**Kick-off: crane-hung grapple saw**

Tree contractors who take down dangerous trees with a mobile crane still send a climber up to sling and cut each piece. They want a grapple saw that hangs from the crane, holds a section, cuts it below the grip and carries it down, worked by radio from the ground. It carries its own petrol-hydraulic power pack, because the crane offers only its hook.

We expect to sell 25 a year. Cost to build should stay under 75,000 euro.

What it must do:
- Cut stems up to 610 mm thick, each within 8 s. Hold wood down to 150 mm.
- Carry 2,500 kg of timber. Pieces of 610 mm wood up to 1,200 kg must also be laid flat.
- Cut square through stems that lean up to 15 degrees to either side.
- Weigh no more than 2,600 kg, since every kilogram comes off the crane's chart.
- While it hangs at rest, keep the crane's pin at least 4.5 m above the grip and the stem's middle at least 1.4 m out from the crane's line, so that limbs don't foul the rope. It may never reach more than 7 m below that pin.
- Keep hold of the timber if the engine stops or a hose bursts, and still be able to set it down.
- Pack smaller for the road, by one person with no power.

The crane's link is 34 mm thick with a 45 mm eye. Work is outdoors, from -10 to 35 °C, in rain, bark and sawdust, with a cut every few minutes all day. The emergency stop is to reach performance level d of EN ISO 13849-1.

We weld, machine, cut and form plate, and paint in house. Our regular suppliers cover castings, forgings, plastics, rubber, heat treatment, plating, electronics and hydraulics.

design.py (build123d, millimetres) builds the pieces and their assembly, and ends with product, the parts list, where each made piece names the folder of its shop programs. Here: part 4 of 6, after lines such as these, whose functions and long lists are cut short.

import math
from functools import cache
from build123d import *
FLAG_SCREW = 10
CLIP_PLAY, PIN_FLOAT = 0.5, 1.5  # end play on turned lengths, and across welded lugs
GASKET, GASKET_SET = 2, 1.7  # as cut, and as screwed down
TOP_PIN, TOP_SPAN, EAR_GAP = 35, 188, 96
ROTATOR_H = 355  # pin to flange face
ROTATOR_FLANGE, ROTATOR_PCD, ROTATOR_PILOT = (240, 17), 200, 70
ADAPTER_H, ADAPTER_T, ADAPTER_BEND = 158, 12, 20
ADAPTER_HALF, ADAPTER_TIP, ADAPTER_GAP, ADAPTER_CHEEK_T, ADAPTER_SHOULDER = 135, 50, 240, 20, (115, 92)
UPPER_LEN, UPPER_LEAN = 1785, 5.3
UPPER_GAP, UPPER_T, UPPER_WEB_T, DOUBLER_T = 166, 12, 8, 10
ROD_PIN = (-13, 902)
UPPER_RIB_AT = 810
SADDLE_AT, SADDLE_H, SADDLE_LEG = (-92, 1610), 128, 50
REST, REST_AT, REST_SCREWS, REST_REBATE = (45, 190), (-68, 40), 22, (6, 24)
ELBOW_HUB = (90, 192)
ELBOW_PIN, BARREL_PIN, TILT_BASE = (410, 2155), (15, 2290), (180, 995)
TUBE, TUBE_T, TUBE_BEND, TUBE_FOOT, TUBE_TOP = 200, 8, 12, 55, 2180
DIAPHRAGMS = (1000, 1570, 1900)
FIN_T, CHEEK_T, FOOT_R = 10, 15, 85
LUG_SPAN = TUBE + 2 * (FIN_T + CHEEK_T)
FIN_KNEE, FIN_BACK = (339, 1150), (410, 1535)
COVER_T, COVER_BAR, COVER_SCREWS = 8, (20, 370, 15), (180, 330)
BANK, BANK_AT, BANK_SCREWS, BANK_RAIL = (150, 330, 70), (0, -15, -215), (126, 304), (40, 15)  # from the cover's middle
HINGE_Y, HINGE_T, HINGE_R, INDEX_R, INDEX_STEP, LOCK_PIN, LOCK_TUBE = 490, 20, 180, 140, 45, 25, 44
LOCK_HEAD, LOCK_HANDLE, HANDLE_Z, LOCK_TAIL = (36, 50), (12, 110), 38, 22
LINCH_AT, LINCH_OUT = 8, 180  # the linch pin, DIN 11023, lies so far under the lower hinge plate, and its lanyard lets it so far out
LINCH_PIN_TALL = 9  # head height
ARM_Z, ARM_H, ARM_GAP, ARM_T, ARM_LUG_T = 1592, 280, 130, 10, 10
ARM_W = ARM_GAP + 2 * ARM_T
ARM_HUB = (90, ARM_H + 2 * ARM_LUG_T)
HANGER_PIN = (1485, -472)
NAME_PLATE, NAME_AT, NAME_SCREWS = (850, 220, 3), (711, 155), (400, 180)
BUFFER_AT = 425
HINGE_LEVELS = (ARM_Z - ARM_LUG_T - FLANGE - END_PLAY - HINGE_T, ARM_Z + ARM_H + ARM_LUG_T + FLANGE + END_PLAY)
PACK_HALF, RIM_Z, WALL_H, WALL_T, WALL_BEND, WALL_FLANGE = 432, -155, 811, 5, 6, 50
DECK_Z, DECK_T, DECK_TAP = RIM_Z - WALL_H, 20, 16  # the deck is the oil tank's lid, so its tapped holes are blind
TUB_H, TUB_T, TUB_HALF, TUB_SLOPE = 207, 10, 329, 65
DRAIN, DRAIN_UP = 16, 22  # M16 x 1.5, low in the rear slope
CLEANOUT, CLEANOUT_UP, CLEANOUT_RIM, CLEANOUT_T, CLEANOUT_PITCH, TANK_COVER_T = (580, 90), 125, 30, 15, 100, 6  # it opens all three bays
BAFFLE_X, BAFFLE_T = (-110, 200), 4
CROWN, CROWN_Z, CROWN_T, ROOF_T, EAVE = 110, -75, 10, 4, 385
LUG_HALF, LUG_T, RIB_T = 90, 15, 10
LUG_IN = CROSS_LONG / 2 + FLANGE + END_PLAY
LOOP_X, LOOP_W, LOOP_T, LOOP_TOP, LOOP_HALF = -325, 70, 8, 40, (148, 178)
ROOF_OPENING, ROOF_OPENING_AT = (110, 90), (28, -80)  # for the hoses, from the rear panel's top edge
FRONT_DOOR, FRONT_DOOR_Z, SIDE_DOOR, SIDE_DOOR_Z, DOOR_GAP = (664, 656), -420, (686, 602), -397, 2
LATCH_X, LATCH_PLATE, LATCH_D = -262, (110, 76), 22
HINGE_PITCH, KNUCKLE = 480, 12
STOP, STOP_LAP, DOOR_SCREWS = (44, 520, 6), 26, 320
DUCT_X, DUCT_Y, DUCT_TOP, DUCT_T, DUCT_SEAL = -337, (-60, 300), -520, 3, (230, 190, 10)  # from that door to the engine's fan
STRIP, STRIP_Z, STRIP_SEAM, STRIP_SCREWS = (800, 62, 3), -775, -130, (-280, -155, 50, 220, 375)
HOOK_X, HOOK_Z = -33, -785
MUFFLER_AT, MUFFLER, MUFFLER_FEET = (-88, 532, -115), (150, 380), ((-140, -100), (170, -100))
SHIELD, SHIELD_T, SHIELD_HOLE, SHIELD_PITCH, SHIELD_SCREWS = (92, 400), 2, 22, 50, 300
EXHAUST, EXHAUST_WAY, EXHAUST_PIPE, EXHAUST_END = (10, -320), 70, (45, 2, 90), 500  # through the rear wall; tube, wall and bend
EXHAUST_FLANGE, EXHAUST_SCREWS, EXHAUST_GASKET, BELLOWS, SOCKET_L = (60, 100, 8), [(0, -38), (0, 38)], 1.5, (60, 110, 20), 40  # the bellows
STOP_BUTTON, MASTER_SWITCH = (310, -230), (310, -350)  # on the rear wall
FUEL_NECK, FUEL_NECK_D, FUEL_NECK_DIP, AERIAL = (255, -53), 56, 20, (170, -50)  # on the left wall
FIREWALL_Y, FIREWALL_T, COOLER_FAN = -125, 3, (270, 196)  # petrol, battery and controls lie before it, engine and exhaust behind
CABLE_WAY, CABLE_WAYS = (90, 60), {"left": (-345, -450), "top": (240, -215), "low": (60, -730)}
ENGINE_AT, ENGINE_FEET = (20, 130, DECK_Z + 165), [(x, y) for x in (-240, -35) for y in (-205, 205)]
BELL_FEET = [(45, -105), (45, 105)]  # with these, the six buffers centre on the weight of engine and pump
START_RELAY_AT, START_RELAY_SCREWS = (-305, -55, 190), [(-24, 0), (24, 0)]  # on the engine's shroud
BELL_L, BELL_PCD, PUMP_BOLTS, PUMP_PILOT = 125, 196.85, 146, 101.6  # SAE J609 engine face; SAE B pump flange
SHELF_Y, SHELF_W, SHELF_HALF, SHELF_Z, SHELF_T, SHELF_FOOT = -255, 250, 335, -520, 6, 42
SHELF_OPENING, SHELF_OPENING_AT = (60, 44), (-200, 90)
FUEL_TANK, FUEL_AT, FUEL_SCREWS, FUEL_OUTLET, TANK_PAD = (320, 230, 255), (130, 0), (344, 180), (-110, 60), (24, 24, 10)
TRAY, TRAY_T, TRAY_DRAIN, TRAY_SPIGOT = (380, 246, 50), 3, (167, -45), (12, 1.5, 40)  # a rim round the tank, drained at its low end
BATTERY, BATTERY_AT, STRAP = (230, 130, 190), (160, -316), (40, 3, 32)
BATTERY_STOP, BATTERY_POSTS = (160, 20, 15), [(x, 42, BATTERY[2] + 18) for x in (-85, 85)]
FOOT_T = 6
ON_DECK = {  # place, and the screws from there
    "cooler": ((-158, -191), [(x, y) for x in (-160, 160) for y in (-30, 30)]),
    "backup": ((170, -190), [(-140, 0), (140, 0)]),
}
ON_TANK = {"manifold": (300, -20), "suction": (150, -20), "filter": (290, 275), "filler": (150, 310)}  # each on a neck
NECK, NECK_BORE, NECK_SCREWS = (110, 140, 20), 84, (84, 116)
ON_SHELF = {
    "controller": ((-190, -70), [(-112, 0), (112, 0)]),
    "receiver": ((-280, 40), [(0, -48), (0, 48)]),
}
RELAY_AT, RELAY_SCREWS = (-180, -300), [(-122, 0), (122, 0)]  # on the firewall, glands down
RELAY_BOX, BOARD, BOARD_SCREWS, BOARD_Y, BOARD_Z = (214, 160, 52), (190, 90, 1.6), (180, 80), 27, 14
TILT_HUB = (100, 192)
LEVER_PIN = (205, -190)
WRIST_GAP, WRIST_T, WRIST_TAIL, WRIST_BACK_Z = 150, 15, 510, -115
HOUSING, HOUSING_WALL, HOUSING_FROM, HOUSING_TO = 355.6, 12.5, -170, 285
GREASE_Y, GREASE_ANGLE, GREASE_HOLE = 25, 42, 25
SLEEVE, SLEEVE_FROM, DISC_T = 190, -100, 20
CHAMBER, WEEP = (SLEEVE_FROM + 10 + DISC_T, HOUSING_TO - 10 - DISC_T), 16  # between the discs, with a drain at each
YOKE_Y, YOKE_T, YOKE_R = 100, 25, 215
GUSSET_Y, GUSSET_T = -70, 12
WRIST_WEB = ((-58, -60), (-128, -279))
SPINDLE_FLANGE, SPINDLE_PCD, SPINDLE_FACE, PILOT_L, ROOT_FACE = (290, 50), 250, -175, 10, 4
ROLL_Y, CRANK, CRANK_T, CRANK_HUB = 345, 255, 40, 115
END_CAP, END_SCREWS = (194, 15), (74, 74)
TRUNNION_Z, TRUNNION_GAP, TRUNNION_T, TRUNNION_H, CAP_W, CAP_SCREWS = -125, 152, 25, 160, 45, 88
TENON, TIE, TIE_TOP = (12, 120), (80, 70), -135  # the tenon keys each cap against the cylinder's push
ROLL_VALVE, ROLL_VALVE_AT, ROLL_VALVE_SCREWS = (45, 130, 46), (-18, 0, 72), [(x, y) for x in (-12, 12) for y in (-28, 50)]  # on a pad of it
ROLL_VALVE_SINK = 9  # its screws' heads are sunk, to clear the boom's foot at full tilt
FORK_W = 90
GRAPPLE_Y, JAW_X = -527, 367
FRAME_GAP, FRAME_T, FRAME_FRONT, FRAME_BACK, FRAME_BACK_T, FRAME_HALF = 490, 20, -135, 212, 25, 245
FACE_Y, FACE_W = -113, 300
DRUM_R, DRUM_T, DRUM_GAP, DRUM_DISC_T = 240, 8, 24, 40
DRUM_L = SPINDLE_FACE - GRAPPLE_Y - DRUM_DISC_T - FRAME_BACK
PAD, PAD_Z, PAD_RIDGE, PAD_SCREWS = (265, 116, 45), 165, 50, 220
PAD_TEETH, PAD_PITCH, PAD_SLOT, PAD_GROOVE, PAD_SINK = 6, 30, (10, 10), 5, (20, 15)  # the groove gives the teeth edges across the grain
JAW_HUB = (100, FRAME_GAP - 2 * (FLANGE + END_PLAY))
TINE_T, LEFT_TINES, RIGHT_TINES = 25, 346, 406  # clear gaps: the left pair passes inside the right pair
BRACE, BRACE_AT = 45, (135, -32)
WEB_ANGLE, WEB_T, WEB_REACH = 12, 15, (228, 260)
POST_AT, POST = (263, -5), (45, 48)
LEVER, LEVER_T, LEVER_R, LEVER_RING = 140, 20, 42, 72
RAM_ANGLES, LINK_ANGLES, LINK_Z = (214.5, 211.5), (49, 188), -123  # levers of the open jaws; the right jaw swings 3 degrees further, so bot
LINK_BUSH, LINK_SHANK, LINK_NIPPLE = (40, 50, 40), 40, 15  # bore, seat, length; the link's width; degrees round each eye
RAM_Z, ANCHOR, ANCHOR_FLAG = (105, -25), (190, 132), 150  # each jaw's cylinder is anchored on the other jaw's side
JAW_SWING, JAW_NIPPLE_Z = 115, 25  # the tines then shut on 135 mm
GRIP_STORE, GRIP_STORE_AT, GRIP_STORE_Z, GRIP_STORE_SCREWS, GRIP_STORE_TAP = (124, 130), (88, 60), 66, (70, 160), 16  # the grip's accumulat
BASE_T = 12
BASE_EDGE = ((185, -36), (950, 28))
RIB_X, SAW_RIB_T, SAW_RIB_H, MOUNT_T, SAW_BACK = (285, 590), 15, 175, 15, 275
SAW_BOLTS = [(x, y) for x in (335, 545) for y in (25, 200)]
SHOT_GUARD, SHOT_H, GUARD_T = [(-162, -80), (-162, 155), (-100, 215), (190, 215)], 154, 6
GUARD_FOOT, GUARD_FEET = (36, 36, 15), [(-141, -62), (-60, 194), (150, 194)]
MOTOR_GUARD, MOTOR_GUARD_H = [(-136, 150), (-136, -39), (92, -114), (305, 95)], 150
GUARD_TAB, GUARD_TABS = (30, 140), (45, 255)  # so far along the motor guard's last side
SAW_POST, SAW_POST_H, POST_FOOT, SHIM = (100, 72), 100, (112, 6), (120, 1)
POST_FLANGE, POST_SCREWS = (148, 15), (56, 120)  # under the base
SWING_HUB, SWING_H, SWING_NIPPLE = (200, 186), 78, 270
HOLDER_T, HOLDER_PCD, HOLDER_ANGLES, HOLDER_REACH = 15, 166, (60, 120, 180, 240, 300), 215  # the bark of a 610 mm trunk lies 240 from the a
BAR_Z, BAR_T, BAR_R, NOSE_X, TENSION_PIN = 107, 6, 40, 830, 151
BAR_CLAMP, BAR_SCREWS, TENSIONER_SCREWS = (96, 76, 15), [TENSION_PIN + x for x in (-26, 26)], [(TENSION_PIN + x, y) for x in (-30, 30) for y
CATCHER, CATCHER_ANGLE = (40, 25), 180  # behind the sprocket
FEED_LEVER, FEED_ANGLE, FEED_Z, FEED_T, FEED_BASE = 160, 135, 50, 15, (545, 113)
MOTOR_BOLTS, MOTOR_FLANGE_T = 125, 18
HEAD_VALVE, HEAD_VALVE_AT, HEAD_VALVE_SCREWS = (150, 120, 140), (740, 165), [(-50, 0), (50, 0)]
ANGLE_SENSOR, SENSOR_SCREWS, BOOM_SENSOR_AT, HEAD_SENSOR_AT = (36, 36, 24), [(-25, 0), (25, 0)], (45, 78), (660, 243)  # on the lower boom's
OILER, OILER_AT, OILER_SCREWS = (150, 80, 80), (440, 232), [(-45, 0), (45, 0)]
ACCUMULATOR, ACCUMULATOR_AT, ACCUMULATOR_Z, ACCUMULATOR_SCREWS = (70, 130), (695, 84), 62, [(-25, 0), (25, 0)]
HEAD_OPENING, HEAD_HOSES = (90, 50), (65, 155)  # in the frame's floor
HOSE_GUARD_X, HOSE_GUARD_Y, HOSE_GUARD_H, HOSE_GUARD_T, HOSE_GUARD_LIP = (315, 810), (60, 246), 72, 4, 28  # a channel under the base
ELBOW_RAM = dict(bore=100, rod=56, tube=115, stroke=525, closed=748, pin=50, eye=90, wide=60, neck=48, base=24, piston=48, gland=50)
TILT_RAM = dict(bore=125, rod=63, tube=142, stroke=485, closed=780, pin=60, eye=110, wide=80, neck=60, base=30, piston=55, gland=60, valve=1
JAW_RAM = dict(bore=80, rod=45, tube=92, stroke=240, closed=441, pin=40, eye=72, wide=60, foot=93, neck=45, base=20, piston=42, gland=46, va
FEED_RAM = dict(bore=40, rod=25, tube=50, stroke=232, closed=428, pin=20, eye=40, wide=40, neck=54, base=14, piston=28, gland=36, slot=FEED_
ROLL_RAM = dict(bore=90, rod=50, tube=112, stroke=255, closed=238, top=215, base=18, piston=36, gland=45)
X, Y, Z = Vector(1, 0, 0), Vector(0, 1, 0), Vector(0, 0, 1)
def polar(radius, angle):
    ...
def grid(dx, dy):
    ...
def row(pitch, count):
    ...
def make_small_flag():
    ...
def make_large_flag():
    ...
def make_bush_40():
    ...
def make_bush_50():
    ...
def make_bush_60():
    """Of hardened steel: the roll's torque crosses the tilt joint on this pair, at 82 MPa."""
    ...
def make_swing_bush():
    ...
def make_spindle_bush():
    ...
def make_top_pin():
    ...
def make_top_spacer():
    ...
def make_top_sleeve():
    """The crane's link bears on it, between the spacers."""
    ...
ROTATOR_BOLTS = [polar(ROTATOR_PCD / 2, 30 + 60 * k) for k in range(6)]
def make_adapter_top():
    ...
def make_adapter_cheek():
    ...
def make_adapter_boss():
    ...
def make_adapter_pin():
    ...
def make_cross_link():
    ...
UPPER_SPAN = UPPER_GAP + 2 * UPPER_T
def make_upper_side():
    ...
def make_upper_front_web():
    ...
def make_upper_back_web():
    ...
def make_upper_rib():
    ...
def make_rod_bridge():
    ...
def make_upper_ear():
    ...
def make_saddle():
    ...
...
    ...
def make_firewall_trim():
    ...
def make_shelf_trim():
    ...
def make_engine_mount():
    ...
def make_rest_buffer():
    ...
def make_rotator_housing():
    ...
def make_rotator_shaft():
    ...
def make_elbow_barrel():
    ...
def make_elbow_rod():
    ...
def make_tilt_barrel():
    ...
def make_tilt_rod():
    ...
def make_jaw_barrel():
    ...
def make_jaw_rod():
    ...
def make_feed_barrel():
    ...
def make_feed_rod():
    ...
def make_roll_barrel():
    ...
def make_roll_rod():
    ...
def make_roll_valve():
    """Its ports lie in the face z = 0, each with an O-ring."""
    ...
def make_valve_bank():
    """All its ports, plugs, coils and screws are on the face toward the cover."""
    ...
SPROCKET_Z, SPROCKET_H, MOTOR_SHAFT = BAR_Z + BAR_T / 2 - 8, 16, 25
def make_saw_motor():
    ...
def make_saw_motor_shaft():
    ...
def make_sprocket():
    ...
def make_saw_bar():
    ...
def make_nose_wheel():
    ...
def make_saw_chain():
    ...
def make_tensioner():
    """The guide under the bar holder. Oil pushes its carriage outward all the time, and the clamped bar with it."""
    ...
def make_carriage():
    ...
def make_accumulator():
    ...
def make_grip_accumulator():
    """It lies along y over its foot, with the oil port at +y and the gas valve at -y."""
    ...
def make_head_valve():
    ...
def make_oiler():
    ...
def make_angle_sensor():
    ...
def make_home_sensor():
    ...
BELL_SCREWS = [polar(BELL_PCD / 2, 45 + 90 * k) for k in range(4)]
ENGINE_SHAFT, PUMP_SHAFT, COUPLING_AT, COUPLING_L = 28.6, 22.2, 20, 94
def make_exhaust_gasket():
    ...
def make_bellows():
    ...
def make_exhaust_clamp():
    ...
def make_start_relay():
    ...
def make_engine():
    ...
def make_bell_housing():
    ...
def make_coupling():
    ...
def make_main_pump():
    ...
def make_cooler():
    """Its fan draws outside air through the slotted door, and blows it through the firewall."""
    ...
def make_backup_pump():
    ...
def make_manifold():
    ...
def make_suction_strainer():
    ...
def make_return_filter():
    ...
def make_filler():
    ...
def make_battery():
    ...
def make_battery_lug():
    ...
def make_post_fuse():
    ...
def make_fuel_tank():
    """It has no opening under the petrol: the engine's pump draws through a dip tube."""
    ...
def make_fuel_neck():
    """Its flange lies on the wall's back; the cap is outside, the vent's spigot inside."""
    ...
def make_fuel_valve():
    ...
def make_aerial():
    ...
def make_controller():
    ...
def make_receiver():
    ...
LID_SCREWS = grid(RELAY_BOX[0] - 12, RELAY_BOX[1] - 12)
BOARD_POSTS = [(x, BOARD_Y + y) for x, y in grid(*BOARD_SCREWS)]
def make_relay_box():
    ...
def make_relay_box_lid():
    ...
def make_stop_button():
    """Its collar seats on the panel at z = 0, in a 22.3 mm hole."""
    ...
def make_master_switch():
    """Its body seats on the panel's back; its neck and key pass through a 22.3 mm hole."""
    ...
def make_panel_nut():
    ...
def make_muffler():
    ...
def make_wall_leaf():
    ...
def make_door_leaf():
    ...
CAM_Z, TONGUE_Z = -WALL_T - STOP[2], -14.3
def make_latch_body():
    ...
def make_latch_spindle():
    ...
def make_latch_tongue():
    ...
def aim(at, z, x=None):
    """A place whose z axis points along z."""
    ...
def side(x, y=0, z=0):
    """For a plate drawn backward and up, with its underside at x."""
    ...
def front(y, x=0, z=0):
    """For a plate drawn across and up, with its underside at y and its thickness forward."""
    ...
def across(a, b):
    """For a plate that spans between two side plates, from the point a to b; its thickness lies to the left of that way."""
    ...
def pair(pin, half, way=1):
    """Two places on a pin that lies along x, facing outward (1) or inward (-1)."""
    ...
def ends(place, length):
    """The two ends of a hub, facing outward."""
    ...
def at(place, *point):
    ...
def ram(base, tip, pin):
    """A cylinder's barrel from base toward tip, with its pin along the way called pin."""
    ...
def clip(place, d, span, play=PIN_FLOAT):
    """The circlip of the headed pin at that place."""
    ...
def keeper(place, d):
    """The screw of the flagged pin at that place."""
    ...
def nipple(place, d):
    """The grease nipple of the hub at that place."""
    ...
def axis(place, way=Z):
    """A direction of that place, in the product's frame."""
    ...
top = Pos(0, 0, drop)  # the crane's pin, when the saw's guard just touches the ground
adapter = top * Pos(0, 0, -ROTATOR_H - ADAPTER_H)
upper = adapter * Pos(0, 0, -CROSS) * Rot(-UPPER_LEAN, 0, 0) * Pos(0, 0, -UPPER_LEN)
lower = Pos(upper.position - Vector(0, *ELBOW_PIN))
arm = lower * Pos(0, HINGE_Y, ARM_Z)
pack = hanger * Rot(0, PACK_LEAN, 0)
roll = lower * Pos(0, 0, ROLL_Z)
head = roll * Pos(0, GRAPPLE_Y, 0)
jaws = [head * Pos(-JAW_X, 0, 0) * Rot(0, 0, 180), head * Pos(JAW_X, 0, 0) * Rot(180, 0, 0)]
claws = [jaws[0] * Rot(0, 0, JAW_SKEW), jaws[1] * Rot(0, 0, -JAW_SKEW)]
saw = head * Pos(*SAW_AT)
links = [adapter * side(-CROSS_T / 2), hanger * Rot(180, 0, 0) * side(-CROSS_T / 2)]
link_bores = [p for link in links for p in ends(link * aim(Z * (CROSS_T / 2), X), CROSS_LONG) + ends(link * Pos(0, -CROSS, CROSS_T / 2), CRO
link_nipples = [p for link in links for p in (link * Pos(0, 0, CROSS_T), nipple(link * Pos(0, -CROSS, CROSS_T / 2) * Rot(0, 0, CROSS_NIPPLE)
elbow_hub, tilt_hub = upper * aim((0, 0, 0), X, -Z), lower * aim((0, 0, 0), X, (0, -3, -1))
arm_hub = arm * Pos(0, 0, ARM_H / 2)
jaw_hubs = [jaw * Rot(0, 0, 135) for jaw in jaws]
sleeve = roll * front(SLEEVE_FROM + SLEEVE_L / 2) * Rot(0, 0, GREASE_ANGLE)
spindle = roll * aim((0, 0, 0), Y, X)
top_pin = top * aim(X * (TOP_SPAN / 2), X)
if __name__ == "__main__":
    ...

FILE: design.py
    anchors = [head * Pos(*ANCHOR, RAM_Z[0]), head * Pos(-ANCHOR[0], ANCHOR[1], RAM_Z[1]) * Rot(0, 180, 0)]
    ram_ends = [at(head, jaw_point(s, angle) + Z * z) for s, angle, z in zip((-1, 1), RAM_ANGLES, RAM_Z)]
    flagged_40 = [
        adapter * aim(Y * (-ADAPTER_GAP / 2 - ADAPTER_CHEEK_T), -Y, Z),
        upper * aim((-UPPER_SPAN / 2 - DOUBLER_T, 0, UPPER_LEN), -X, -Z),
        *[aim(end + Z * (s * RAM_SPAN / 2), Z * s, -axis(jaw, Vector(polar(1, angle)))) for end, jaw, angle, s in zip(ram_ends, jaws, RAM_ANGLES, (-1, 1))],
        *[aim(place.position - Z * (ANCHOR_SPAN / 2), -Z, axis(place, Vector(polar(1, ANCHOR_FLAG)))) for place in anchors],
    ]
    flagged_50 = [
        lower * aim((-LUG_SPAN / 2, *ELBOW_PIN), -X, -Y),
        lower * aim((0, HINGE_Y, HINGE_LEVELS[1] + HINGE_T), Z, -X),
        lower * aim((-LUG_SPAN / 2, 0, 0), -X, Z),
        upper * aim((-UPPER_SPAN / 2, *ROD_PIN), -X, (0, 0.6, -0.8)),
        lower * aim((-LUG_SPAN / 2, *BARREL_PIN), -X, -Z),
        lower * aim((-TUBE / 2 - FIN_T, *TILT_BASE), -X, -Z),
        lower * aim((-WRIST_OUT, *LEVER_PIN), -X, Y),
    ]
    lock = lower * Pos(0, HINGE_Y + INDEX_R, HINGE_LEVELS[1] + HINGE_T)
    linch = lock * aim((LOCK_PIN / 2, 0, -HINGE_SPAN - LINCH_AT), X, -Y)
    linch_ring = linch * Pos(0, 0, LINCH_PIN_TALL / 2)
    hanger_pin, roof_pin = arm * aim((-HANGER_SPAN / 2, *HANGER_PIN), -X), pack * aim(Y * (ROOF_SPAN / 2), Y)
    fork_pin = roll * aim((CRANK, ROLL_Y - FORK_W / 2, 0), -Y)
    link_ends = [at(head, jaw_point(s, angle) + Z * LINK_Z) for s, angle in zip((-1, 1), LINK_ANGLES)]
    link_pins = [aim(p + Z * (s * LINK_SPAN / 2), Z * s, -axis(jaw, Vector(polar(1, angle)))) for p, s, jaw, angle in zip(link_ends, (1, -1), jaws, LINK_ANGLES)]
    link_way = (link_ends[1] - link_ends[0]).normalized()
    link_eyes = [aim(p, Z, link_way * s) * Rot(0, 0, LINK_NIPPLE) for p, s in zip(link_ends, (-1, 1))]

    grip_store = head * aim((GRIP_STORE_AT[0], FACE_Y + FRAME_T, GRIP_STORE_AT[1]), Y, -X)
    jaw_pins = [head * Pos(s * JAW_X, 0, JAW_SPAN / 2) for s in (-1, 1)]
    feed_ends = [at(saw, *FEED_BASE, FEED_Z), at(saw, *polar(FEED_LEVER, FEED_ANGLE), FEED_Z)]
    feed_pins = [Pos(p + Z * (FEED_RAM["wide"] / 2)) for p in feed_ends]

    rams = {  # from, to, the valve's side, sizes
        "elbow": (at(lower, 0, *BARREL_PIN), at(upper, 0, *ROD_PIN), -X, ELBOW_RAM),
        "tilt": (at(lower, 0, *TILT_BASE), at(lower, 0, *LEVER_PIN), -X, TILT_RAM),
        "roll": (at(lower, CRANK, ROLL_Y, TRUNNION_Z), at(roll, CRANK, ROLL_Y, 0), -Y, ROLL_RAM),
        "left jaw": (anchors[0].position, ram_ends[0], -Z, JAW_RAM),
        "right jaw": (anchors[1].position, ram_ends[1], Z, JAW_RAM),
        "feed": (*feed_ends, Z, FEED_RAM),
    }
    barrel = {name: ram(a, b, pin) for name, (a, b, pin, _) in rams.items()}
    stroke = {name: (b - a).length - sizes["closed"] for name, (a, b, _, sizes) in rams.items()}
    piston = {name: barrel[name] * Pos(stroke[name], 0, 0) for name in rams}

    saddle = upper * front(SADDLE_AT[0], 0, SADDLE_AT[1])
    cover = lower * across(FIN_BACK, FIN_KNEE) * Pos(0, COVER_L / 2, 0)
    bank = cover * Pos(*BANK_AT)
    angle_sensors = [lower * Pos(*BOOM_SENSOR_AT, TUBE_TOP + TUBE_T), saw * Pos(*HEAD_SENSOR_AT, 0)]
    walls = [pack * Rot(0, 0, turn) * Pos(0, -PACK_HALF, RIM_Z) for turn in (0, 90, 180, 270)]
    faces = [place * front(0) for place in walls]
    doors = [faces[0] * Pos(0, FRONT_DOOR_Z), faces[1] * Pos(0, SIDE_DOOR_Z), faces[3] * Pos(0, SIDE_DOOR_Z)]
    door_sizes = [FRONT_DOOR, SIDE_DOOR, SIDE_DOOR]
    hinges = [door * Pos(size[0] / 2 + DOOR_GAP / 2, y) for door, size in zip(doors, door_sizes) for y in row(HINGE_PITCH, 2)]
    latch = doors[0] * Pos(LATCH_X, 0)
    rim_screws = [pack * Rot(0, 0, turn) * Pos(x, y) for turn in (0, 90, 180, 270) for x, y in RIM_SCREWS]
    slopes = [pack * Rot(0, 0, turn) * Pos(0, -CROWN, CROWN_Z - ROOF_T * math.cos(math.radians(ROOF_SLOPE))) * Rot(ROOF_SLOPE, 0, 0) for turn in (0, 90, 270, 180)]
    deck, shelf = pack * Pos(0, 0, DECK_Z), pack * Pos(0, SHELF_Y, SHELF_Z)
    floor, posts = deck * Pos(0, 0, -DECK_T - TUB_H), [deck * Pos(*BATTERY_AT) * Pos(*post) for post in BATTERY_POSTS]
    tub_sides = [floor * Rot(0, 0, turn) * aim((0, -TUB_HALF, TUB_T), (0, *polar(1, 270 - TUB_SLOPE)), X) for turn in (0, 90, 270, 180)]
    drain, cleanout = [tub_sides[3] * Pos(0, y, TUB_T) for y in (DRAIN_UP, CLEANOUT_UP)]
    necks = [deck * Pos(*place) for place in ON_TANK.values()]
    on_tank = {unit: neck * Pos(0, 0, NECK[2] + GASKET_SET) for unit, neck in zip(ON_TANK, necks)}
    firewall = pack * front(FIREWALL_Y)
    relay = firewall * Pos(*RELAY_AT, FIREWALL_T)
    aerial = faces[3] * Pos(*AERIAL)
    on_deck = {unit: deck * Pos(*place) for unit, (place, _) in ON_DECK.items()}
    on_shelf = {unit: shelf * Pos(*place) for unit, (place, _) in ON_SHELF.items()}
    engine, muffler = pack * Pos(*ENGINE_AT), pack * Pos(*MUFFLER_AT)
    drive_line = engine * side(0)
    exhaust, start_relay = engine * Pos(*EXHAUST_PORT), engine * Pos(*START_RELAY_AT)
    fuel = shelf * Pos(*FUEL_AT)
    switches = [faces[2] * Pos(*place) for place in (STOP_BUTTON, MASTER_SWITCH)]
    trunnion_y = [ROLL_Y - TRUNNION_GAP / 2, ROLL_Y + TRUNNION_GAP / 2 + TRUNNION_T]
    lever_levels = [(span - LEVER_T) / 2 for span in (RAM_SPAN, LINK_SPAN)]
    levers = [
        jaw * Pos(0, 0, up * (z + s * half)) * Rot(0, 0, angle) for jaw, up, ram_z, push, link in zip(jaws, (1, -1), RAM_Z, RAM_ANGLES, LINK_ANGLES)
        for z, half, angle in ((ram_z, lever_levels[0], push), (LINK_Z, lever_levels[1], link)) for s in (-1, 1)]
    trims = [
        slopes[3] * Pos(*ROOF_OPENING_AT, ROOF_T), arm * side(0) * arm_opening().location,
        cover * Pos(0, COVER_TOP, COVER_T), head * aim((*HEAD_HOSES, -JAW_SPAN / 2), -Z, X), arm * side(0) * arm_exit().location,
    ]
    edge = Vector(BASE_EDGE[1]) - Vector(BASE_EDGE[0])
    guard_side = (Vector(MOTOR_GUARD[-1]) - Vector(MOTOR_GUARD[-2])).normalized()
    guard_face = saw * aim((*MOTOR_GUARD[-2], -BASE_T - MOTOR_GUARD_H / 2), guard_side.cross(Z), guard_side)
    swing_nipple = nipple(saw * Pos(0, 0, SWING_Z + SWING_H / 2) * Rot(0, 0, SWING_NIPPLE), SWING_HUB[1])
    roll_valve = barrel["roll"] * Pos(*ROLL_VALVE_AT)
    grease_plug = nipple(sleeve * Pos(0, 0, SLEEVE_FROM + SLEEVE_L / 2 - GREASE_Y), HOUSING)

    assembly = Compound(children=[
        top * make_rotator_housing(),  # Rotator housing-1
        top * make_rotator_shaft(),  # Rotator shaft-1
        top_pin * make_top_pin(),  # Top pin-1
        clip(top_pin, TOP_PIN, TOP_SPAN) * make_circlip(TOP_PIN),  # Circlip 35-1
        *[top * p * make_top_spacer() for p in pair((0, 0), EAR_GAP / 2, -1)],  # Top spacer
        top * side(0) * make_top_sleeve(),  # Top sleeve-1
        *[top * Pos(x, y, ROTATOR_FLANGE[1] - ROTATOR_H) * make_hex_bolt(16, 55) for x, y in ROTATOR_BOLTS],  # Rotator bolt
        *[top * aim((x, y, -ROTATOR_H - ADAPTER_T), -Z) * make_lock_nut() for x, y in ROTATOR_BOLTS],  # Rotator nut
        adapter * Pos(0, 0, ADAPTER_H) * make_adapter_top(),  # Adapter top-1
        *[adapter * front(y) * make_adapter_cheek() for y in (-ADAPTER_GAP / 2, ADAPTER_GAP / 2 + ADAPTER_CHEEK_T)],  # Adapter cheek
        *[adapter * aim(Y * (s * ADAPTER_GAP / 2), Y * s) * make_adapter_boss() for s in (-1, 1)],  # Adapter boss
        *[link * make_cross_link() for link in links],  # Cross link
        *[p * make_bush_40() for p in link_bores],  # Bush 40
        *[p * make_grease_nipple() for p in link_nipples],  # Link nipple

        flagged_40[0] * make_adapter_pin(),  # Adapter pin-1
        flagged_40[1] * make_boom_top_pin(),  # Boom top pin-1
        *[p * make_ram_pin() for p in flagged_40[2:4]],  # Ram pin
        *[p * make_anchor_pin() for p in flagged_40[4:]],  # Anchor pin
        flagged_50[0] * make_elbow_pin(),  # Elbow pin-1
        flagged_50[1] * make_arm_hinge_pin(),  # Arm hinge pin-1
        flagged_50[2] * make_tilt_pin(),  # Tilt pin-1
        flagged_50[3] * make_rod_pin(),  # Rod pin-1
        flagged_50[4] * make_barrel_pin(),  # Barrel pin-1
        flagged_50[5] * make_tilt_base_pin(),  # Tilt base pin-1
        flagged_50[6] * make_lever_pin(),  # Lever pin-1
        *[p * make_small_flag() for p in flagged_40],  # Small flag
        *[p * make_large_flag() for p in flagged_50],  # Large flag
        *[keeper(p, 40) * make_hex_bolt(FLAG_SCREW, 20) for p in flagged_40],  # Flag screw
        *[keeper(p, 50) * make_hex_bolt(FLAG_SCREW, 20) for p in flagged_50],  # Flag screw
        lower * side(LUG_SPAN / 2 + 2) * make_tilt_pin_cap(),  # Tilt pin cap-1
        lower * side(LUG_SPAN / 2 + 8) * make_hex_bolt(12, 25),  # Tilt cap screw-1

        *[upper * side(x) * make_upper_side() for x in (-UPPER_SPAN / 2, UPPER_GAP / 2)],  # Upper side
        upper * side(0) * make_upper_front_web(),  # Upper front web-1
        upper * side(0) * make_upper_back_web(),  # Upper back web-1
        upper * Pos(0, 123, UPPER_RIB_AT) * make_upper_rib(),  # Upper rib-1
        upper * aim((0, *ROD_PIN), -Y, X) * make_rod_bridge(),  # Rod bridge-1
        *[upper * side(x, 0, UPPER_LEN) * make_upper_ear() for x in (-UPPER_SPAN / 2 - DOUBLER_T, UPPER_SPAN / 2)],  # Upper ear
        saddle * make_saddle(),  # Saddle-1
        saddle * Pos(*REST_AT, DOUBLER_T) * make_rest_arm(),  # Rest arm-1
        *[saddle * aim((REST_AT[0], REST_AT[1] + y, 0), -Z) * make_socket_screw(8, 20) for y in row(REST_SCREWS, 2)],  # Rest screw
        elbow_hub * make_elbow_hub(),  # Elbow hub-1
        *[upper * p * make_top_boss() for p in pair((0, UPPER_LEN), UPPER_GAP / 2)],  # Top boss
        *[upper * p * make_rod_boss() for p in pair(ROD_PIN, UPPER_GAP / 2)],  # Rod boss
        *[p * make_bush_50() for p in ends(elbow_hub, ELBOW_HUB[1]) + ends(arm_hub, ARM_HUB[1])],  # Bush 50
        *[p * make_bush_50() for place in jaw_hubs for p in ends(place, JAW_HUB[1])],  # Bush 50
        *[nipple(p, d[0]) * make_grease_nipple() for p, d in ((elbow_hub, ELBOW_HUB), (arm_hub, ARM_HUB), (tilt_hub, TILT_HUB))],  # Hub nipple
        *[nipple(p * Pos(0, 0, JAW_NIPPLE_Z), JAW_HUB[0]) * make_grease_nipple() for p in jaw_hubs],  # Hub nipple
        nipple(sleeve * Pos(0, 0, SLEEVE_FROM + SLEEVE_L / 2 - GREASE_Y), SLEEVE) * make_grease_nipple(),  # Hub nipple
        swing_nipple * make_grease_nipple(),  # Hub nipple

        lower * Pos(0, 0, (TUBE_FOOT + TUBE_TOP) / 2) * make_boom_channel(),  # Boom channel-1
        *[lower * side(x) * make_boom_side() for x in row(TUBE - TUBE_T, 2)],  # Boom side
        lower * side(0) * make_boom_rear_wall(),  # Boom rear wall-1
        *[lower * Pos(0, 0, z) * make_diaphragm() for z in DIAPHRAGMS],  # Diaphragm
        lower * Pos(0, 0, TUBE_TOP) * make_boom_cap(),  # Boom cap-1
        *[lower * side(x) * make_boom_fin() for x in (-TUBE / 2 - FIN_T, TUBE / 2)],  # Boom fin
        *[lower * side(x) * make_head_cheek() for x in (-LUG_SPAN / 2, TUBE / 2 + FIN_T)],  # Head cheek
        *[lower * side(x) * make_foot_plate() for x in (-LUG_SPAN / 2, TUBE / 2 + FIN_T)],  # Foot plate
        lower * side(0) * make_boom_nose(),  # Boom nose-1
        lower * front(FIN_BACK[0], 0, FIN_BACK[1]) * make_boom_back_plate(),  # Boom back plate-1
        *[lower * Pos(0, HINGE_Y, z) * make_hinge_plate() for z in HINGE_LEVELS],  # Hinge plate
        *[lower * Pos(0, HINGE_Y, z) * make_plate_boss() for z in HINGE_LEVELS],  # Plate boss
        *[lower * p * make_elbow_boss() for p in pair(ELBOW_PIN, TUBE / 2)],  # Elbow boss
        *[lower * p * make_tilt_boss() for p in pair((0, 0), TUBE / 2)],  # Tilt boss
        *[lower * p * make_barrel_boss() for p in pair(BARREL_PIN, TUBE / 2)],  # Barrel boss
        *[lower * p * make_tilt_base_boss() for p in pair(TILT_BASE, TUBE / 2)],  # Tilt base boss
        lower * aim((0, *BARREL_PIN), Y, X) * make_barrel_bridge(),  # Barrel bridge-1
        lower * aim((0, *TILT_BASE), -Y, X) * make_tilt_base_bridge(),  # Tilt base bridge-1
        *[cover * Pos(x, 0, -COVER_BAR[2]) * make_cover_bar() for x in row(COVER_SCREWS[0], 2)],  # Cover bar
        *[bank * Pos(0, y, -BANK_RAIL[1]) * make_bank_rail() for y in row(BANK_SCREWS[1], 2)],  # Bank rail
        cover * make_valve_cover(),  # Valve cover-1
        bank * make_valve_bank(),  # Valve bank-1
        *[bank * Pos(x, y, BANK[2]) * make_socket_screw(10, 90) for x, y in grid(*BANK_SCREWS)],  # Bank screw
        *[cover * Pos(x, y, COVER_T) * make_hex_bolt(8, 20) for x, y in grid(*COVER_SCREWS)],  # Cover screw
        barrel["elbow"] * make_elbow_barrel(),  # Elbow barrel-1
        piston["elbow"] * make_elbow_rod(),  # Elbow rod-1
        barrel["tilt"] * make_tilt_barrel(),  # Tilt barrel-1
        piston["tilt"] * make_tilt_rod(),  # Tilt rod-1

        *[arm * side(x) * make_arm_side() for x in (-ARM_W / 2, ARM_GAP / 2)],  # Arm side
        arm * side(0) * make_arm_outer_web(),  # Arm outer web-1
        arm * side(0) * make_arm_inner_web(),  # Arm inner web-1
        arm * Pos(0, 0, ARM_H) * make_arm_top_lug(),  # Arm top lug-1
        arm * Pos(0, 0, -ARM_LUG_T) * make_arm_bottom_lug(),  # Arm bottom lug-1
        arm_hub * make_arm_hub(),  # Arm hub-1
        arm * Pos(0, INDEX_R, -ARM_LUG_T) * make_lock_tube(),  # Lock tube-1
        lock * make_lock_pin(),  # Lock pin-1
        lock * side(-LOCK_HANDLE[1] / 2, 0, HANDLE_Z) * make_lock_handle(),  # Lock handle-1
        linch * make_linch_pin_pin(),  # Linch pin-1
        linch * make_linch_pin_ring(),  # Linch ring-1
        *[arm * side(x, *HANGER_PIN) * make_arm_ear() for x in (-ARM_W / 2 - DOUBLER_T, ARM_W / 2)],  # Arm ear
        *[arm * p * make_hanger_boss() for p in pair(HANGER_PIN, ARM_GAP / 2)],  # Hanger boss
        *[arm * side(x, *NAME_AT) * make_name_plate() for x in (-ARM_W / 2 - NAME_PLATE[2], ARM_W / 2)],  # Name plate
        *[arm * p * make_button_screw(8, 12) for hole in NAME_HOLES for p in pair(hole, ARM_W / 2 + NAME_PLATE[2])],  # Name screw
        arm * aim((0, BUFFER_AT, -ARM_LUG_T), -Z) * make_rest_buffer(),  # Rest buffer-1
        hanger_pin * make_hanger_pin(),  # Hanger pin-1
        roof_pin * make_roof_pin(),  # Roof pin-1
        *[clip(p, 40, span) * make_circlip(40) for p, span in ((hanger_pin, HANGER_SPAN), (roof_pin, ROOF_SPAN))],  # Circlip 40
        clip(fork_pin, 40, FORK_W, CLIP_PLAY) * make_circlip(40),  # Circlip 40

        pack * Pos(0, 0, RIM_Z) * make_roof_rim(),  # Roof rim-1
        pack * Pos(0, 0, CROWN_Z - CROWN_T) * make_roof_crown(),  # Roof crown-1
        *[p * make_roof_panel() for p in slopes[:3]],  # Roof panel
        slopes[3] * make_roof_rear_panel(),  # Roof rear panel-1
        *[pack * Rot(0, 0, turn) * front(0) * make_roof_rib() for turn in (45, 135, 225, 315)],  # Roof rib
        *[pack * front(y) * make_roof_lug() for y in (-LUG_IN, LUG_IN + LUG_T)],  # Roof lug
        *[pack * aim(Y * (s * (LUG_IN + LUG_T)), Y * -s) * make_roof_boss() for s in (-1, 1)],  # Roof boss
        pack * side(LOOP_X) * make_roof_loop(),  # Roof loop-1
        *[p * Pos(0, 0, RIM_TOP) * make_button_screw(8, 20) for p in rim_screws],  # Roof screw
        *[p * aim(Z * (RIM_Z - WALL_T), -Z, X) * make_weld_nut() for p in rim_screws],  # Weld nut
        *[faces[2] * aim((x, z, -WALL_T), -Z) * make_weld_nut() for x, z in MUFFLER_SCREWS],  # Weld nut
        *[firewall * aim((RELAY_AT[0] + x, RELAY_AT[1] + z, 0), -Z) * make_weld_nut() for x, z in RELAY_SCREWS],  # Weld nut
        floor * make_oil_tub(),  # Oil tub-1
        *[p * make_tub_side() for p in tub_sides[:3]],  # Tub side
        tub_sides[3] * make_tub_rear_side(),  # Tub rear side-1
        cleanout * make_cleanout_frame(),  # Cleanout frame-1
        cleanout * Pos(0, 0, CLEANOUT_T) * make_cleanout_gasket(),  # Cleanout gasket-1
        cleanout * Pos(0, 0, CLEANOUT_T + GASKET_SET) * make_cleanout_cover(),  # Cleanout cover-1
        *[cleanout * Pos(x, y, CLEANOUT_T + GASKET_SET + TANK_COVER_T) * make_socket_screw(8, 20) for x, y in CLEANOUT_SCREWS],  # Cleanout screw
        drain * make_drain_ring(),  # Drain ring-1
        drain * Pos(0, 0, 1.5) * make_drain_plug(),  # Drain plug-1
        *[deck * side(x, 0, TUB_T - DECK_T - TUB_H) * make_baffle() for x in BAFFLE_X],  # Baffle
        deck * Pos(0, 0, -DECK_T) * make_deck(),  # Deck-1
        walls[0] * make_front_wall(),  # Front wall-1
        walls[1] * make_side_wall(),  # Side wall-1
        walls[3] * make_left_wall(),  # Left wall-1
        walls[2] * make_rear_wall(),  # Rear wall-1
        doors[0] * Pos(0, 0, -WALL_T) * make_vent_door(),  # Vent door-1
        doors[1] * Pos(0, 0, -WALL_T) * make_side_door(),  # Side door-1
        doors[2] * Pos(0, 0, -WALL_T) * make_intake_door(),  # Intake door-1
        deck * make_intake_duct(),  # Intake duct-1
        pack * Pos((DUCT_X + DUCT_MOUTH) / 2, sum(DUCT_Y) / 2, DUCT_TOP - DUCT_T) * make_duct_top(),  # Duct top-1
        pack * side(DUCT_X, *ENGINE_AT[1:]) * make_duct_seal(),  # Duct seal-1
        firewall * make_firewall(),  # Firewall-1
        faces[3] * Pos(*FUEL_NECK) * make_fuel_neck(),  # Fuel neck-1
        aerial * make_aerial(),  # Aerial-1
        *[p * Pos(-size[0] / 2, 0, CAM_Z) * make_door_stop() for p, size in zip(doors, door_sizes)],  # Door stop
        *[p * Pos(DOOR_SCREW_X, y) * make_button_screw(6, 12) for p in doors[1:] for y in row(DOOR_SCREWS, 2)],  # Door screw
        *[p * make_wall_leaf() for p in hinges],  # Wall leaf
        *[p * make_door_leaf() for p in hinges],  # Door leaf
        latch * make_latch_body(),  # Latch body-1
        latch * make_latch_spindle(),  # Latch spindle-1
        latch * make_latch_tongue(),  # Latch tongue-1
        latch * aim(Z * (TONGUE_Z - 3), -Z) * make_button_screw(6, 8),  # Latch screw-1
        *[p * aim(Z * -WALL_T, -Z) * make_panel_nut() for p in (latch, switches[0])],  # Panel nut
        switches[1] * make_panel_nut(),  # Panel nut
        aerial * aim(Z * -WALL_T, -Z) * make_panel_nut(),  # Panel nut
        *[p * Pos(0, STRIP_Z) * make_side_strip() for p in faces[1::2]],  # Side strip
        *[p * Pos(0, STRIP_Z) * make_short_strip() for p in faces[1::2]],  # Short strip
        *[p * Pos(x, STRIP_Z, STRIP[2]) * make_button_screw(5, 8) for p in faces[1::2] for x in STRIP_SCREWS],  # Strip screw
        walls[0] * Pos(HOOK_X, 0, HOOK_Z) * make_stow_hook(),  # Stow hook-1
        switches[0] * make_stop_button(),  # Stop button-1
        switches[1] * make_master_switch(),  # Master switch-1
        muffler * make_muffler(),  # Muffler-1
        *[faces[2] * Pos(x, z, FOOT_T) * make_socket_screw(8, 20) for x, z in MUFFLER_SCREWS],  # Muffler screw
        muffler * make_heat_shield(),  # Heat shield-1
        *[muffler * Pos(x, 0, SHIELD[0] + SHIELD_T / 2) * make_button_screw(6, 12) for x in row(SHIELD_SCREWS, 2)],  # Shield screw

        *[deck * Pos(x, y) * make_engine_mount() for x, y in BUFFER_HOLES],  # Engine mount
        engine * make_engine(),  # Engine-1
        *[engine * Pos(x, y, -120) * make_socket_screw(10, 25) for x, y in ENGINE_FEET + BELL_FEET],  # Engine screw
        exhaust * make_exhaust_gasket(),  # Exhaust gasket-1
        exhaust * Pos(0, 0, EXHAUST_GASKET) * make_bellows(),  # Exhaust bellows-1
        *[exhaust * Pos(x, y, EXHAUST_GASKET + EXHAUST_FLANGE[2]) * make_socket_screw(8, 20) for x, y in EXHAUST_SCREWS],  # Exhaust screw
        exhaust * Pos(0, 0, PIPE_FOOT) * make_exhaust_pipe(),  # Exhaust pipe-1
        pack * aim((EXHAUST[0], EXHAUST_END - SOCKET_L + 3, EXHAUST[1]), Y, X) * make_exhaust_clamp(),  # Exhaust clamp-1
        start_relay * make_start_relay(),  # Start relay-1
        drive_line * Pos(0, 0, COUPLING_AT) * make_coupling(),  # Coupling-1
        drive_line * make_bell_housing(),  # Bell housing-1
        *[drive_line * Pos(x, y, 14) * make_socket_screw(10, 30) for x, y in BELL_SCREWS],  # Bell screw
        drive_line * Pos(0, 0, BELL_L) * make_main_pump(),  # Main pump-1
        *[drive_line * Pos(x, 0, BELL_L + 14) * make_socket_screw(12, 30) for x in row(PUMP_BOLTS, 2)],  # Pump screw
        on_deck["cooler"] * make_cooler(),  # Oil cooler-1
        on_deck["backup"] * make_backup_pump(),  # Backup pump-1
        *[p * make_tank_neck() for p in necks],  # Tank neck
        *[p * Pos(0, 0, NECK[2]) * make_neck_gasket() for p in necks],  # Neck gasket
        on_tank["manifold"] * make_manifold(),  # Dump manifold-1
        on_tank["suction"] * make_suction_strainer(),  # Suction strainer-1
        on_tank["filter"] * make_return_filter(),  # Return filter-1

        on_tank["filler"] * make_filler(),  # Oil filler-1
        *[p * Pos(x, y, FOOT_T) * make_socket_screw(8, 20) for p in on_tank.values() for x, y in grid(*NECK_SCREWS)],  # Neck screw
        *[deck * Pos(x, y, FOOT_T) * make_socket_screw(8, 16) for x, y in screws_of(ON_DECK)],  # Deck screw
        deck * Pos(*BATTERY_AT) * make_battery(),  # Battery-1
        posts[0] * make_post_fuse(),  # Post fuse-1
        posts[1] * make_battery_lug(),  # Battery lug-1
        *[p * Pos(0, 0, 3) * make_socket_screw(6, 12) for p in posts],  # Post screw
        *[deck * Pos(*BATTERY_AT) * Pos(0, y) * make_battery_stop() for y in row(BATTERY[1] + BATTERY_STOP[1] + 1, 2)],  # Battery stop
        deck * Pos(*BATTERY_AT) * make_battery_strap(),  # Battery strap-1
        *[deck * Pos(x, y, STRAP[1]) * make_socket_screw(8, 12) for x, y in STRAP_HOLES],  # Strap screw
        deck * Pos(0, SHELF_Y) * make_shelf(),  # Shelf-1
        *[deck * Pos(x, y, SHELF_T) * make_socket_screw(8, 16) for x, y in SHELF_HOLES],  # Shelf screw
        *[fuel * Pos(0, 0, TRAY[2] / 2) * Rot(0, 0, turn) * make_tray_rim() for turn in (0, 180)],  # Tray rim
        fuel * Pos(*TRAY_DRAIN) * make_tray_spigot(),  # Tray spigot-1
        *[fuel * Pos(x, y) * make_tank_pad() for x, y in grid(*FUEL_SCREWS)],  # Tank pad
        fuel * make_fuel_tank(),  # Fuel tank-1
        on_shelf["controller"] * make_controller(),  # Controller-1
        on_shelf["receiver"] * make_receiver(),  # Radio receiver-1
        fuel * Pos(*FUEL_OUTLET, FUEL_TANK[2] + 10) * make_fuel_valve(),  # Fuel valve-1
        *[shelf * Pos(x, y, FOOT_T) * make_socket_screw(6, 12) for x, y in screws_of(ON_SHELF)],  # Unit screw
        *[fuel * Pos(x, y, TANK_PAD[2] + FOOT_T) * make_socket_screw(6, 12) for x, y in grid(*FUEL_SCREWS)],  # Unit screw
        *[start_relay * Pos(x, y, FOOT_T) * make_socket_screw(6, 12) for x, y in START_RELAY_SCREWS],  # Unit screw
        relay * make_relay_box(),  # Relay box-1
        *[relay * Pos(x, y, FOOT_T) * make_socket_screw(8, 20) for x, y in RELAY_SCREWS],  # Box screw
        relay * Pos(0, BOARD_Y, BOARD_Z) * make_relay_board(),  # Relay board-1
        *[relay * Pos(x, y, BOARD_Z + BOARD[2]) * make_socket_screw(3, 8) for x, y in BOARD_POSTS],  # Board screw
        relay * Pos(0, 0, RELAY_BOX[2]) * make_relay_box_lid(),  # Relay box lid-1
        *[relay * Pos(x, y, RELAY_BOX[2] + 4) * make_socket_screw(4, 12) for x, y in LID_SCREWS],  # Lid screw

        *[lower * side(x) * make_wrist_cheek() for x in (-WRIST_OUT, WRIST_GAP / 2)],  # Wrist cheek
        lower * across(WRIST_WEB[1], WRIST_WEB[0]) * make_wrist_web(),  # Wrist web-1
        tilt_hub * make_tilt_hub(),  # Tilt hub-1
        *[p * make_bush_60() for p in ends(tilt_hub, TILT_HUB[1])],  # Bush 60
        *[lower * p * make_lever_boss() for p in pair(LEVER_PIN, WRIST_GAP / 2)],  # Lever boss
        lower * aim((0, *LEVER_PIN), Y, X) * make_lever_bridge(),  # Lever bridge-1
        roll * front(HOUSING_TO) * make_roll_housing(),  # Roll housing-1
        *[roll * front(y) * make_housing_disc() for y in (CHAMBER[0], CHAMBER[1] + DISC_T)],  # Housing disc
        grease_plug * make_grease_plug(),  # Grease plug-1
        sleeve * make_spindle_sleeve(),  # Spindle sleeve-1
        *[p * make_spindle_bush() for p in ends(sleeve, SLEEVE_L)],  # Spindle bush
        roll * front(YOKE_Y + YOKE_T) * make_wrist_yoke(),  # Wrist yoke-1
        *[roll * Pos(0, GUSSET_Y, 0) * Rot(0, 0, turn) * front(GUSSET_T / 2) * make_wrist_gusset() for turn in (180, 0)],  # Wrist gusset
        roll * front(trunnion_y[0]) * make_front_trunnion_plate(),  # Front trunnion plate-1
        roll * front(trunnion_y[1]) * make_trunnion_plate(),  # Trunnion plate-1
        lower * front(ROLL_Y, WRIST_OUT + TIE[0] / 2, TIE_TOP - TIE[1] / 2) * make_trunnion_tie(),  # Trunnion tie-1
        *[lower * front(y, CRANK, TRUNNION_Z) * make_trunnion_cap() for y in trunnion_y],  # Trunnion cap
        *[lower * side(CRANK + CAP_W, y - TRUNNION_T / 2, TRUNNION_Z + z) * make_socket_screw(12, 60) for y in trunnion_y for z in row(CAP_SCREWS, 2)],  # Cap screw
        *[lower * front(y - TRUNNION_T / 2, CRANK, TRUNNION_Z) * make_liner() for y in trunnion_y],  # Liner
        roll * front(CRANK_Y + CRANK_T, CRANK) * Rot(0, 0, 90) * make_crank_liner(),  # Crank liner-1
        barrel["roll"] * make_roll_barrel(),  # Roll barrel-1
        piston["roll"] * make_roll_rod(),  # Roll rod-1
        roll_valve * make_roll_valve(),  # Roll valve-1
        *[roll_valve * Pos(x, y, ROLL_VALVE[2] - ROLL_VALVE_SINK) * make_socket_screw(8, 50) for x, y in ROLL_VALVE_SCREWS],  # Valve screw
        fork_pin * make_fork_pin(),  # Fork pin-1
        spindle * make_spindle(),  # Spindle-1
        spindle * Pos(0, 0, SPINDLE_FACE) * make_spindle_flange(),  # Spindle flange-1
        spindle * make_spindle_collar(),  # Spindle collar-1
        *[spindle * Pos(x, y, SPINDLE_FACE + SPINDLE_FLANGE[1]) * make_socket_screw(16, 80) for x, y in SPINDLE_BOLTS],  # Spindle screw
        *[spindle * Pos(x, y, SPINDLE_FACE - DRUM_DISC_T) * make_dowel() for x, y in SPINDLE_DOWELS],  # Spindle dowel
        spindle * Pos(0, 0, RING_FROM) * make_thrust_ring(),  # Thrust ring-1
        roll * front(CRANK_Y + CRANK_T) * make_roll_crank(),  # Roll crank-1
        spindle * Pos(0, 0, CRANK_Y + CRANK_T) * make_end_cap(),  # End cap-1
        *[spindle * Pos(x, y, CRANK_Y + CRANK_T + END_CAP[1]) * make_socket_screw(12, 35) for x, y in grid(*END_SCREWS)],  # End screw

        head * Pos(0, 0, FRAME_GAP / 2) * make_frame_top(),  # Frame top-1
        head * Pos(0, 0, -JAW_SPAN / 2) * make_frame_floor(),  # Frame floor-1
        head * front(FRAME_BACK) * make_frame_back(),  # Frame back-1
        head * front(FACE_Y + FRAME_T) * make_frame_face(),  # Frame face-1
        *[head * Pos(x, 0, z) * make_plate_boss() for z in (-JAW_SPAN / 2, FRAME_GAP / 2) for x in (-JAW_X, JAW_X)],  # Plate boss
        head * front(FRAME_BACK + DRUM_L) * make_drum(),  # Drum-1
        roll * front(SPINDLE_FACE) * make_drum_disc(),  # Drum disc-1
        *[head * front(FACE_Y, 0, z) * make_grip_pad() for z in (-PAD_Z, PAD_Z)],  # Grip pad
        *[head * front(FACE_Y - PAD[2] + PAD_SINK[1], x, z) * make_socket_screw(12, 50) for x, z in grid(PAD_SCREWS, 2 * PAD_Z)],  # Pad screw
        *[p * make_jaw_hub() for p in jaw_hubs],  # Jaw hub
        *[jaw * Pos(0, 0, z) * make_tine() for jaw, gap, up in zip(claws, (LEFT_TINES, RIGHT_TINES), (1, -1)) for z in (-gap / 2 - TINE_T, gap / 2)[::up]],  # Tine
        claws[0] * Rot(0, 0, WEB_ANGLE) * front(0) * make_left_jaw_web(),  # Left jaw web-1
        claws[1] * Rot(0, 0, WEB_ANGLE) * front(0) * make_right_jaw_web(),  # Right jaw web-1
        claws[0] * Pos(*BRACE_AT) * make_left_jaw_brace(),  # Left jaw brace-1
        claws[1] * Pos(*BRACE_AT) * make_right_jaw_brace(),  # Right jaw brace-1
        claws[0] * Pos(*POST_AT, LEFT_TINES / 2 + TINE_T) * make_jaw_post(),  # Jaw post-1
        *[p * make_jaw_lever() for p in levers],  # Jaw lever
        aim(link_ends[0] - Z * (LINK_BUSH[2] / 2), Z, link_way) * make_timing_link(),  # Timing link-1
        *[p * make_link_bush() for p in link_eyes],  # Link bush
        *[nipple(p, 2 * LEVER_R) * make_grease_nipple() for p in link_eyes],  # Link nipple
        *[p * make_jaw_pin() for p in jaw_pins],  # Jaw pin
        *[p * make_jaw_pin_head() for p in jaw_pins],  # Jaw pin head
        *[clip(p, 50, JAW_SPAN) * make_circlip(50) for p in jaw_pins],  # Circlip 50
        *[p * Pos(0, 0, s * z) * make_ram_lug() for p, s in zip(anchors, (1, -1)) for z in row(ANCHOR_SPAN - LEVER_T, 2)],  # Ram lug
        *[p * make_link_pin() for p in link_pins],  # Link pin
        *[p * make_small_flag() for p in link_pins],  # Small flag
        *[keeper(p, 40) * make_hex_bolt(FLAG_SCREW, 20) for p in link_pins],  # Flag screw
        grip_store * make_grip_accumulator(),  # Grip accumulator-1
        *[grip_store * Pos(x, y, FOOT_T) * make_socket_screw(8, 16) for x, y in grid(*GRIP_STORE_SCREWS)],  # Accumulator screw
        *[barrel[name] * make_jaw_barrel() for name in ("left jaw", "right jaw")],  # Jaw barrel
        *[piston[name] * make_jaw_rod() for name in ("left jaw", "right jaw")],  # Jaw rod

        saw * Pos(0, 0, -BASE_T) * make_saw_base(),  # Saw base-1
        saw * aim(Vector(BASE_EDGE[0]) + edge / 2 - Z * 2.1, edge, Z.cross(edge)) * make_bar_guard(),  # Bar guard-1
        *[saw * side(x) * make_saw_rib() for x in RIB_X],  # Saw rib
        saw * side(835) * make_saw_end_plate(),  # Saw end plate-1
        saw * Pos(0, 0, SAW_RIB_H) * make_saw_mount(),  # Saw mount-1
        *[saw * Pos(x, y, SAW_RIB_H + MOUNT_T) * make_saw_spacer() for x, y in SAW_BOLTS],  # Saw spacer
        *[saw * aim((x, y, SAW_RIB_H), -Z) * make_socket_screw(16, 70) for x, y in SAW_BOLTS],  # Saw screw
        saw * make_shot_guard(),  # Shot guard-1
        saw * Pos(0, 0, SHOT_H) * make_shot_guard_top(),  # Shot guard top-1
        *[saw * Pos(x, y) * make_guard_foot() for x, y in GUARD_FEET],  # Guard foot
        saw * Pos(0, 0, -BASE_T - MOTOR_GUARD_H) * make_motor_guard(),  # Motor guard-1
        *[guard_face * Pos(x, 0, GUARD_T / 2) * make_guard_tab() for x in GUARD_TABS],  # Guard tab
        saw * make_saw_post(),  # Saw post-1
        *[saw * aim((x, y, MOTOR_Z), -Z) * make_socket_screw(8, 25) for x, y in grid(*POST_SCREWS)],  # Saw post screw
        saw * Pos(*FEED_BASE, FEED_Z - FEED_T / 2) * make_feed_lug(),  # Feed lug-1
        saw * make_saw_motor(),  # Saw motor-1
        saw * make_saw_motor_shaft(),  # Saw motor shaft-1
        *[saw * aim((x, y, MOTOR_Z - MOTOR_FLANGE_T), -Z) * make_socket_screw(10, 30) for x, y in MOTOR_HOLES],  # Motor screw
        saw * Pos(0, 0, SPROCKET_Z) * make_sprocket(),  # Sprocket-1
        saw * Pos(0, 0, SPROCKET_Z + SPROCKET_H) * make_washer(),  # Sprocket washer-1
        saw * Pos(0, 0, SPROCKET_Z + SPROCKET_H + 3) * make_hex_bolt(8, 20),  # Sprocket screw-1
        saw * make_swing_hub(),  # Swing hub-1
        *[p * make_swing_bush() for p in ends(saw * Pos(0, 0, SWING_Z + SWING_H / 2), SWING_H)],  # Swing bush
        saw * Pos(0, 0, CLIP_Z - SHIM[1]) * make_shim(),  # Shim-1
        saw * Pos(0, 0, CLIP_Z + 0.05) * make_circlip(100),  # Circlip 100-1
        saw * Pos(0, 0, FEED_Z - FEED_T / 2) * Rot(0, 0, FEED_ANGLE) * make_feed_lever(),  # Feed lever-1
        saw * Pos(0, 0, HOLDER_Z) * make_bar_holder(),  # Bar holder-1
        *[saw * Pos(x, y, HOLDER_Z + HOLDER_T) * make_socket_screw(10, 30) for x, y in HOLDER_SCREWS if (x, y) != CATCHER_AT],  # Holder screw
        saw * Pos(*CATCHER_AT, HOLDER_Z + HOLDER_T) * make_chain_catcher(),  # Chain catcher-1
        saw * Pos(*CATCHER_AT, HOLDER_Z + HOLDER_T + CATCHER[1]) * make_socket_screw(10, 55),  # Catcher screw-1
        saw * Pos(0, 0, HOLDER_Z) * make_tensioner(),  # Chain tensioner-1
        saw * Pos(0, 0, HOLDER_Z) * make_carriage(),  # Bar carriage-1
        *[saw * aim((x, y, HOLDER_Z - 8), -Z) * make_socket_screw(8, 20) for x, y in TENSIONER_SCREWS],  # Tensioner screw
        saw * Pos(0, 0, HOLDER_Z + HOLDER_T) * make_bar_pad(),  # Bar pad-1
        saw * Pos(0, 0, BAR_Z) * make_saw_bar(),  # Saw bar-1
        saw * Pos(NOSE_X, 0, BAR_Z + BAR_T / 2) * make_nose_wheel(),  # Nose wheel-1
        saw * Pos(0, 0, BAR_Z + BAR_T / 2) * make_saw_chain(),  # Saw chain-1
        saw * Pos(0, 0, BAR_Z + BAR_T) * make_bar_clamp(),  # Bar clamp-1
        *[saw * Pos(x, 0, BAR_Z + BAR_T + BAR_CLAMP[2]) * make_hex_bolt(12, 40) for x in BAR_SCREWS],  # Bar screw
        barrel["feed"] * make_feed_barrel(),  # Feed barrel-1
        piston["feed"] * make_feed_rod(),  # Feed rod-1
        *[p * make_feed_pin() for p in feed_pins],  # Feed pin
        *[clip(p, 20, FEED_RAM["wide"], CLIP_PLAY) * make_circlip(20) for p in feed_pins],  # Circlip 20
        saw * Pos(*HEAD_VALVE_AT) * make_head_valve(),  # Head valve-1
        saw * Pos(*OILER_AT) * make_oiler(),  # Chain oiler-1
        saw * Pos(*ACCUMULATOR_AT) * make_accumulator(),  # Accumulator-1
        *[saw * aim((x, y, -BASE_T), -Z) * make_socket_screw(10, 25) for x, y in BASE_SCREWS],  # Base screw
        saw * aim((*SENSOR_AT, -BASE_T), -Z) * make_home_sensor(),  # Home sensor-1
        *[p * make_angle_sensor() for p in angle_sensors],  # Angle sensor
        *[p * Pos(x, y, FOOT_T) * make_socket_screw(6, 12) for p in angle_sensors for x, y in SENSOR_SCREWS],  # Sensor screw
        saw * Pos(0, 0, -BASE_T) * make_hose_guard(),  # Hose guard-1
        *[saw * aim((x, y, -BASE_T - HOSE_GUARD_T), -Z) * make_button_screw(8, 16) for x, y in HOSE_GUARD_SCREWS],  # Hose guard screw

        trims[0] * make_roof_trim(),  # Roof trim-1
        *[p * make_arm_trim() for p in trims[1::3]],  # Arm trim
        trims[2] * make_boom_trim(),  # Boom trim-1
        trims[3] * make_frame_trim(),  # Frame trim-1
        shelf * Pos(*SHELF_OPENING_AT) * make_shelf_trim(),  # Shelf trim-1
        *[firewall * aim((x, z, 0), -Z, X) * make_firewall_trim() for x, z in CABLE_WAYS.values()],  # Firewall trim
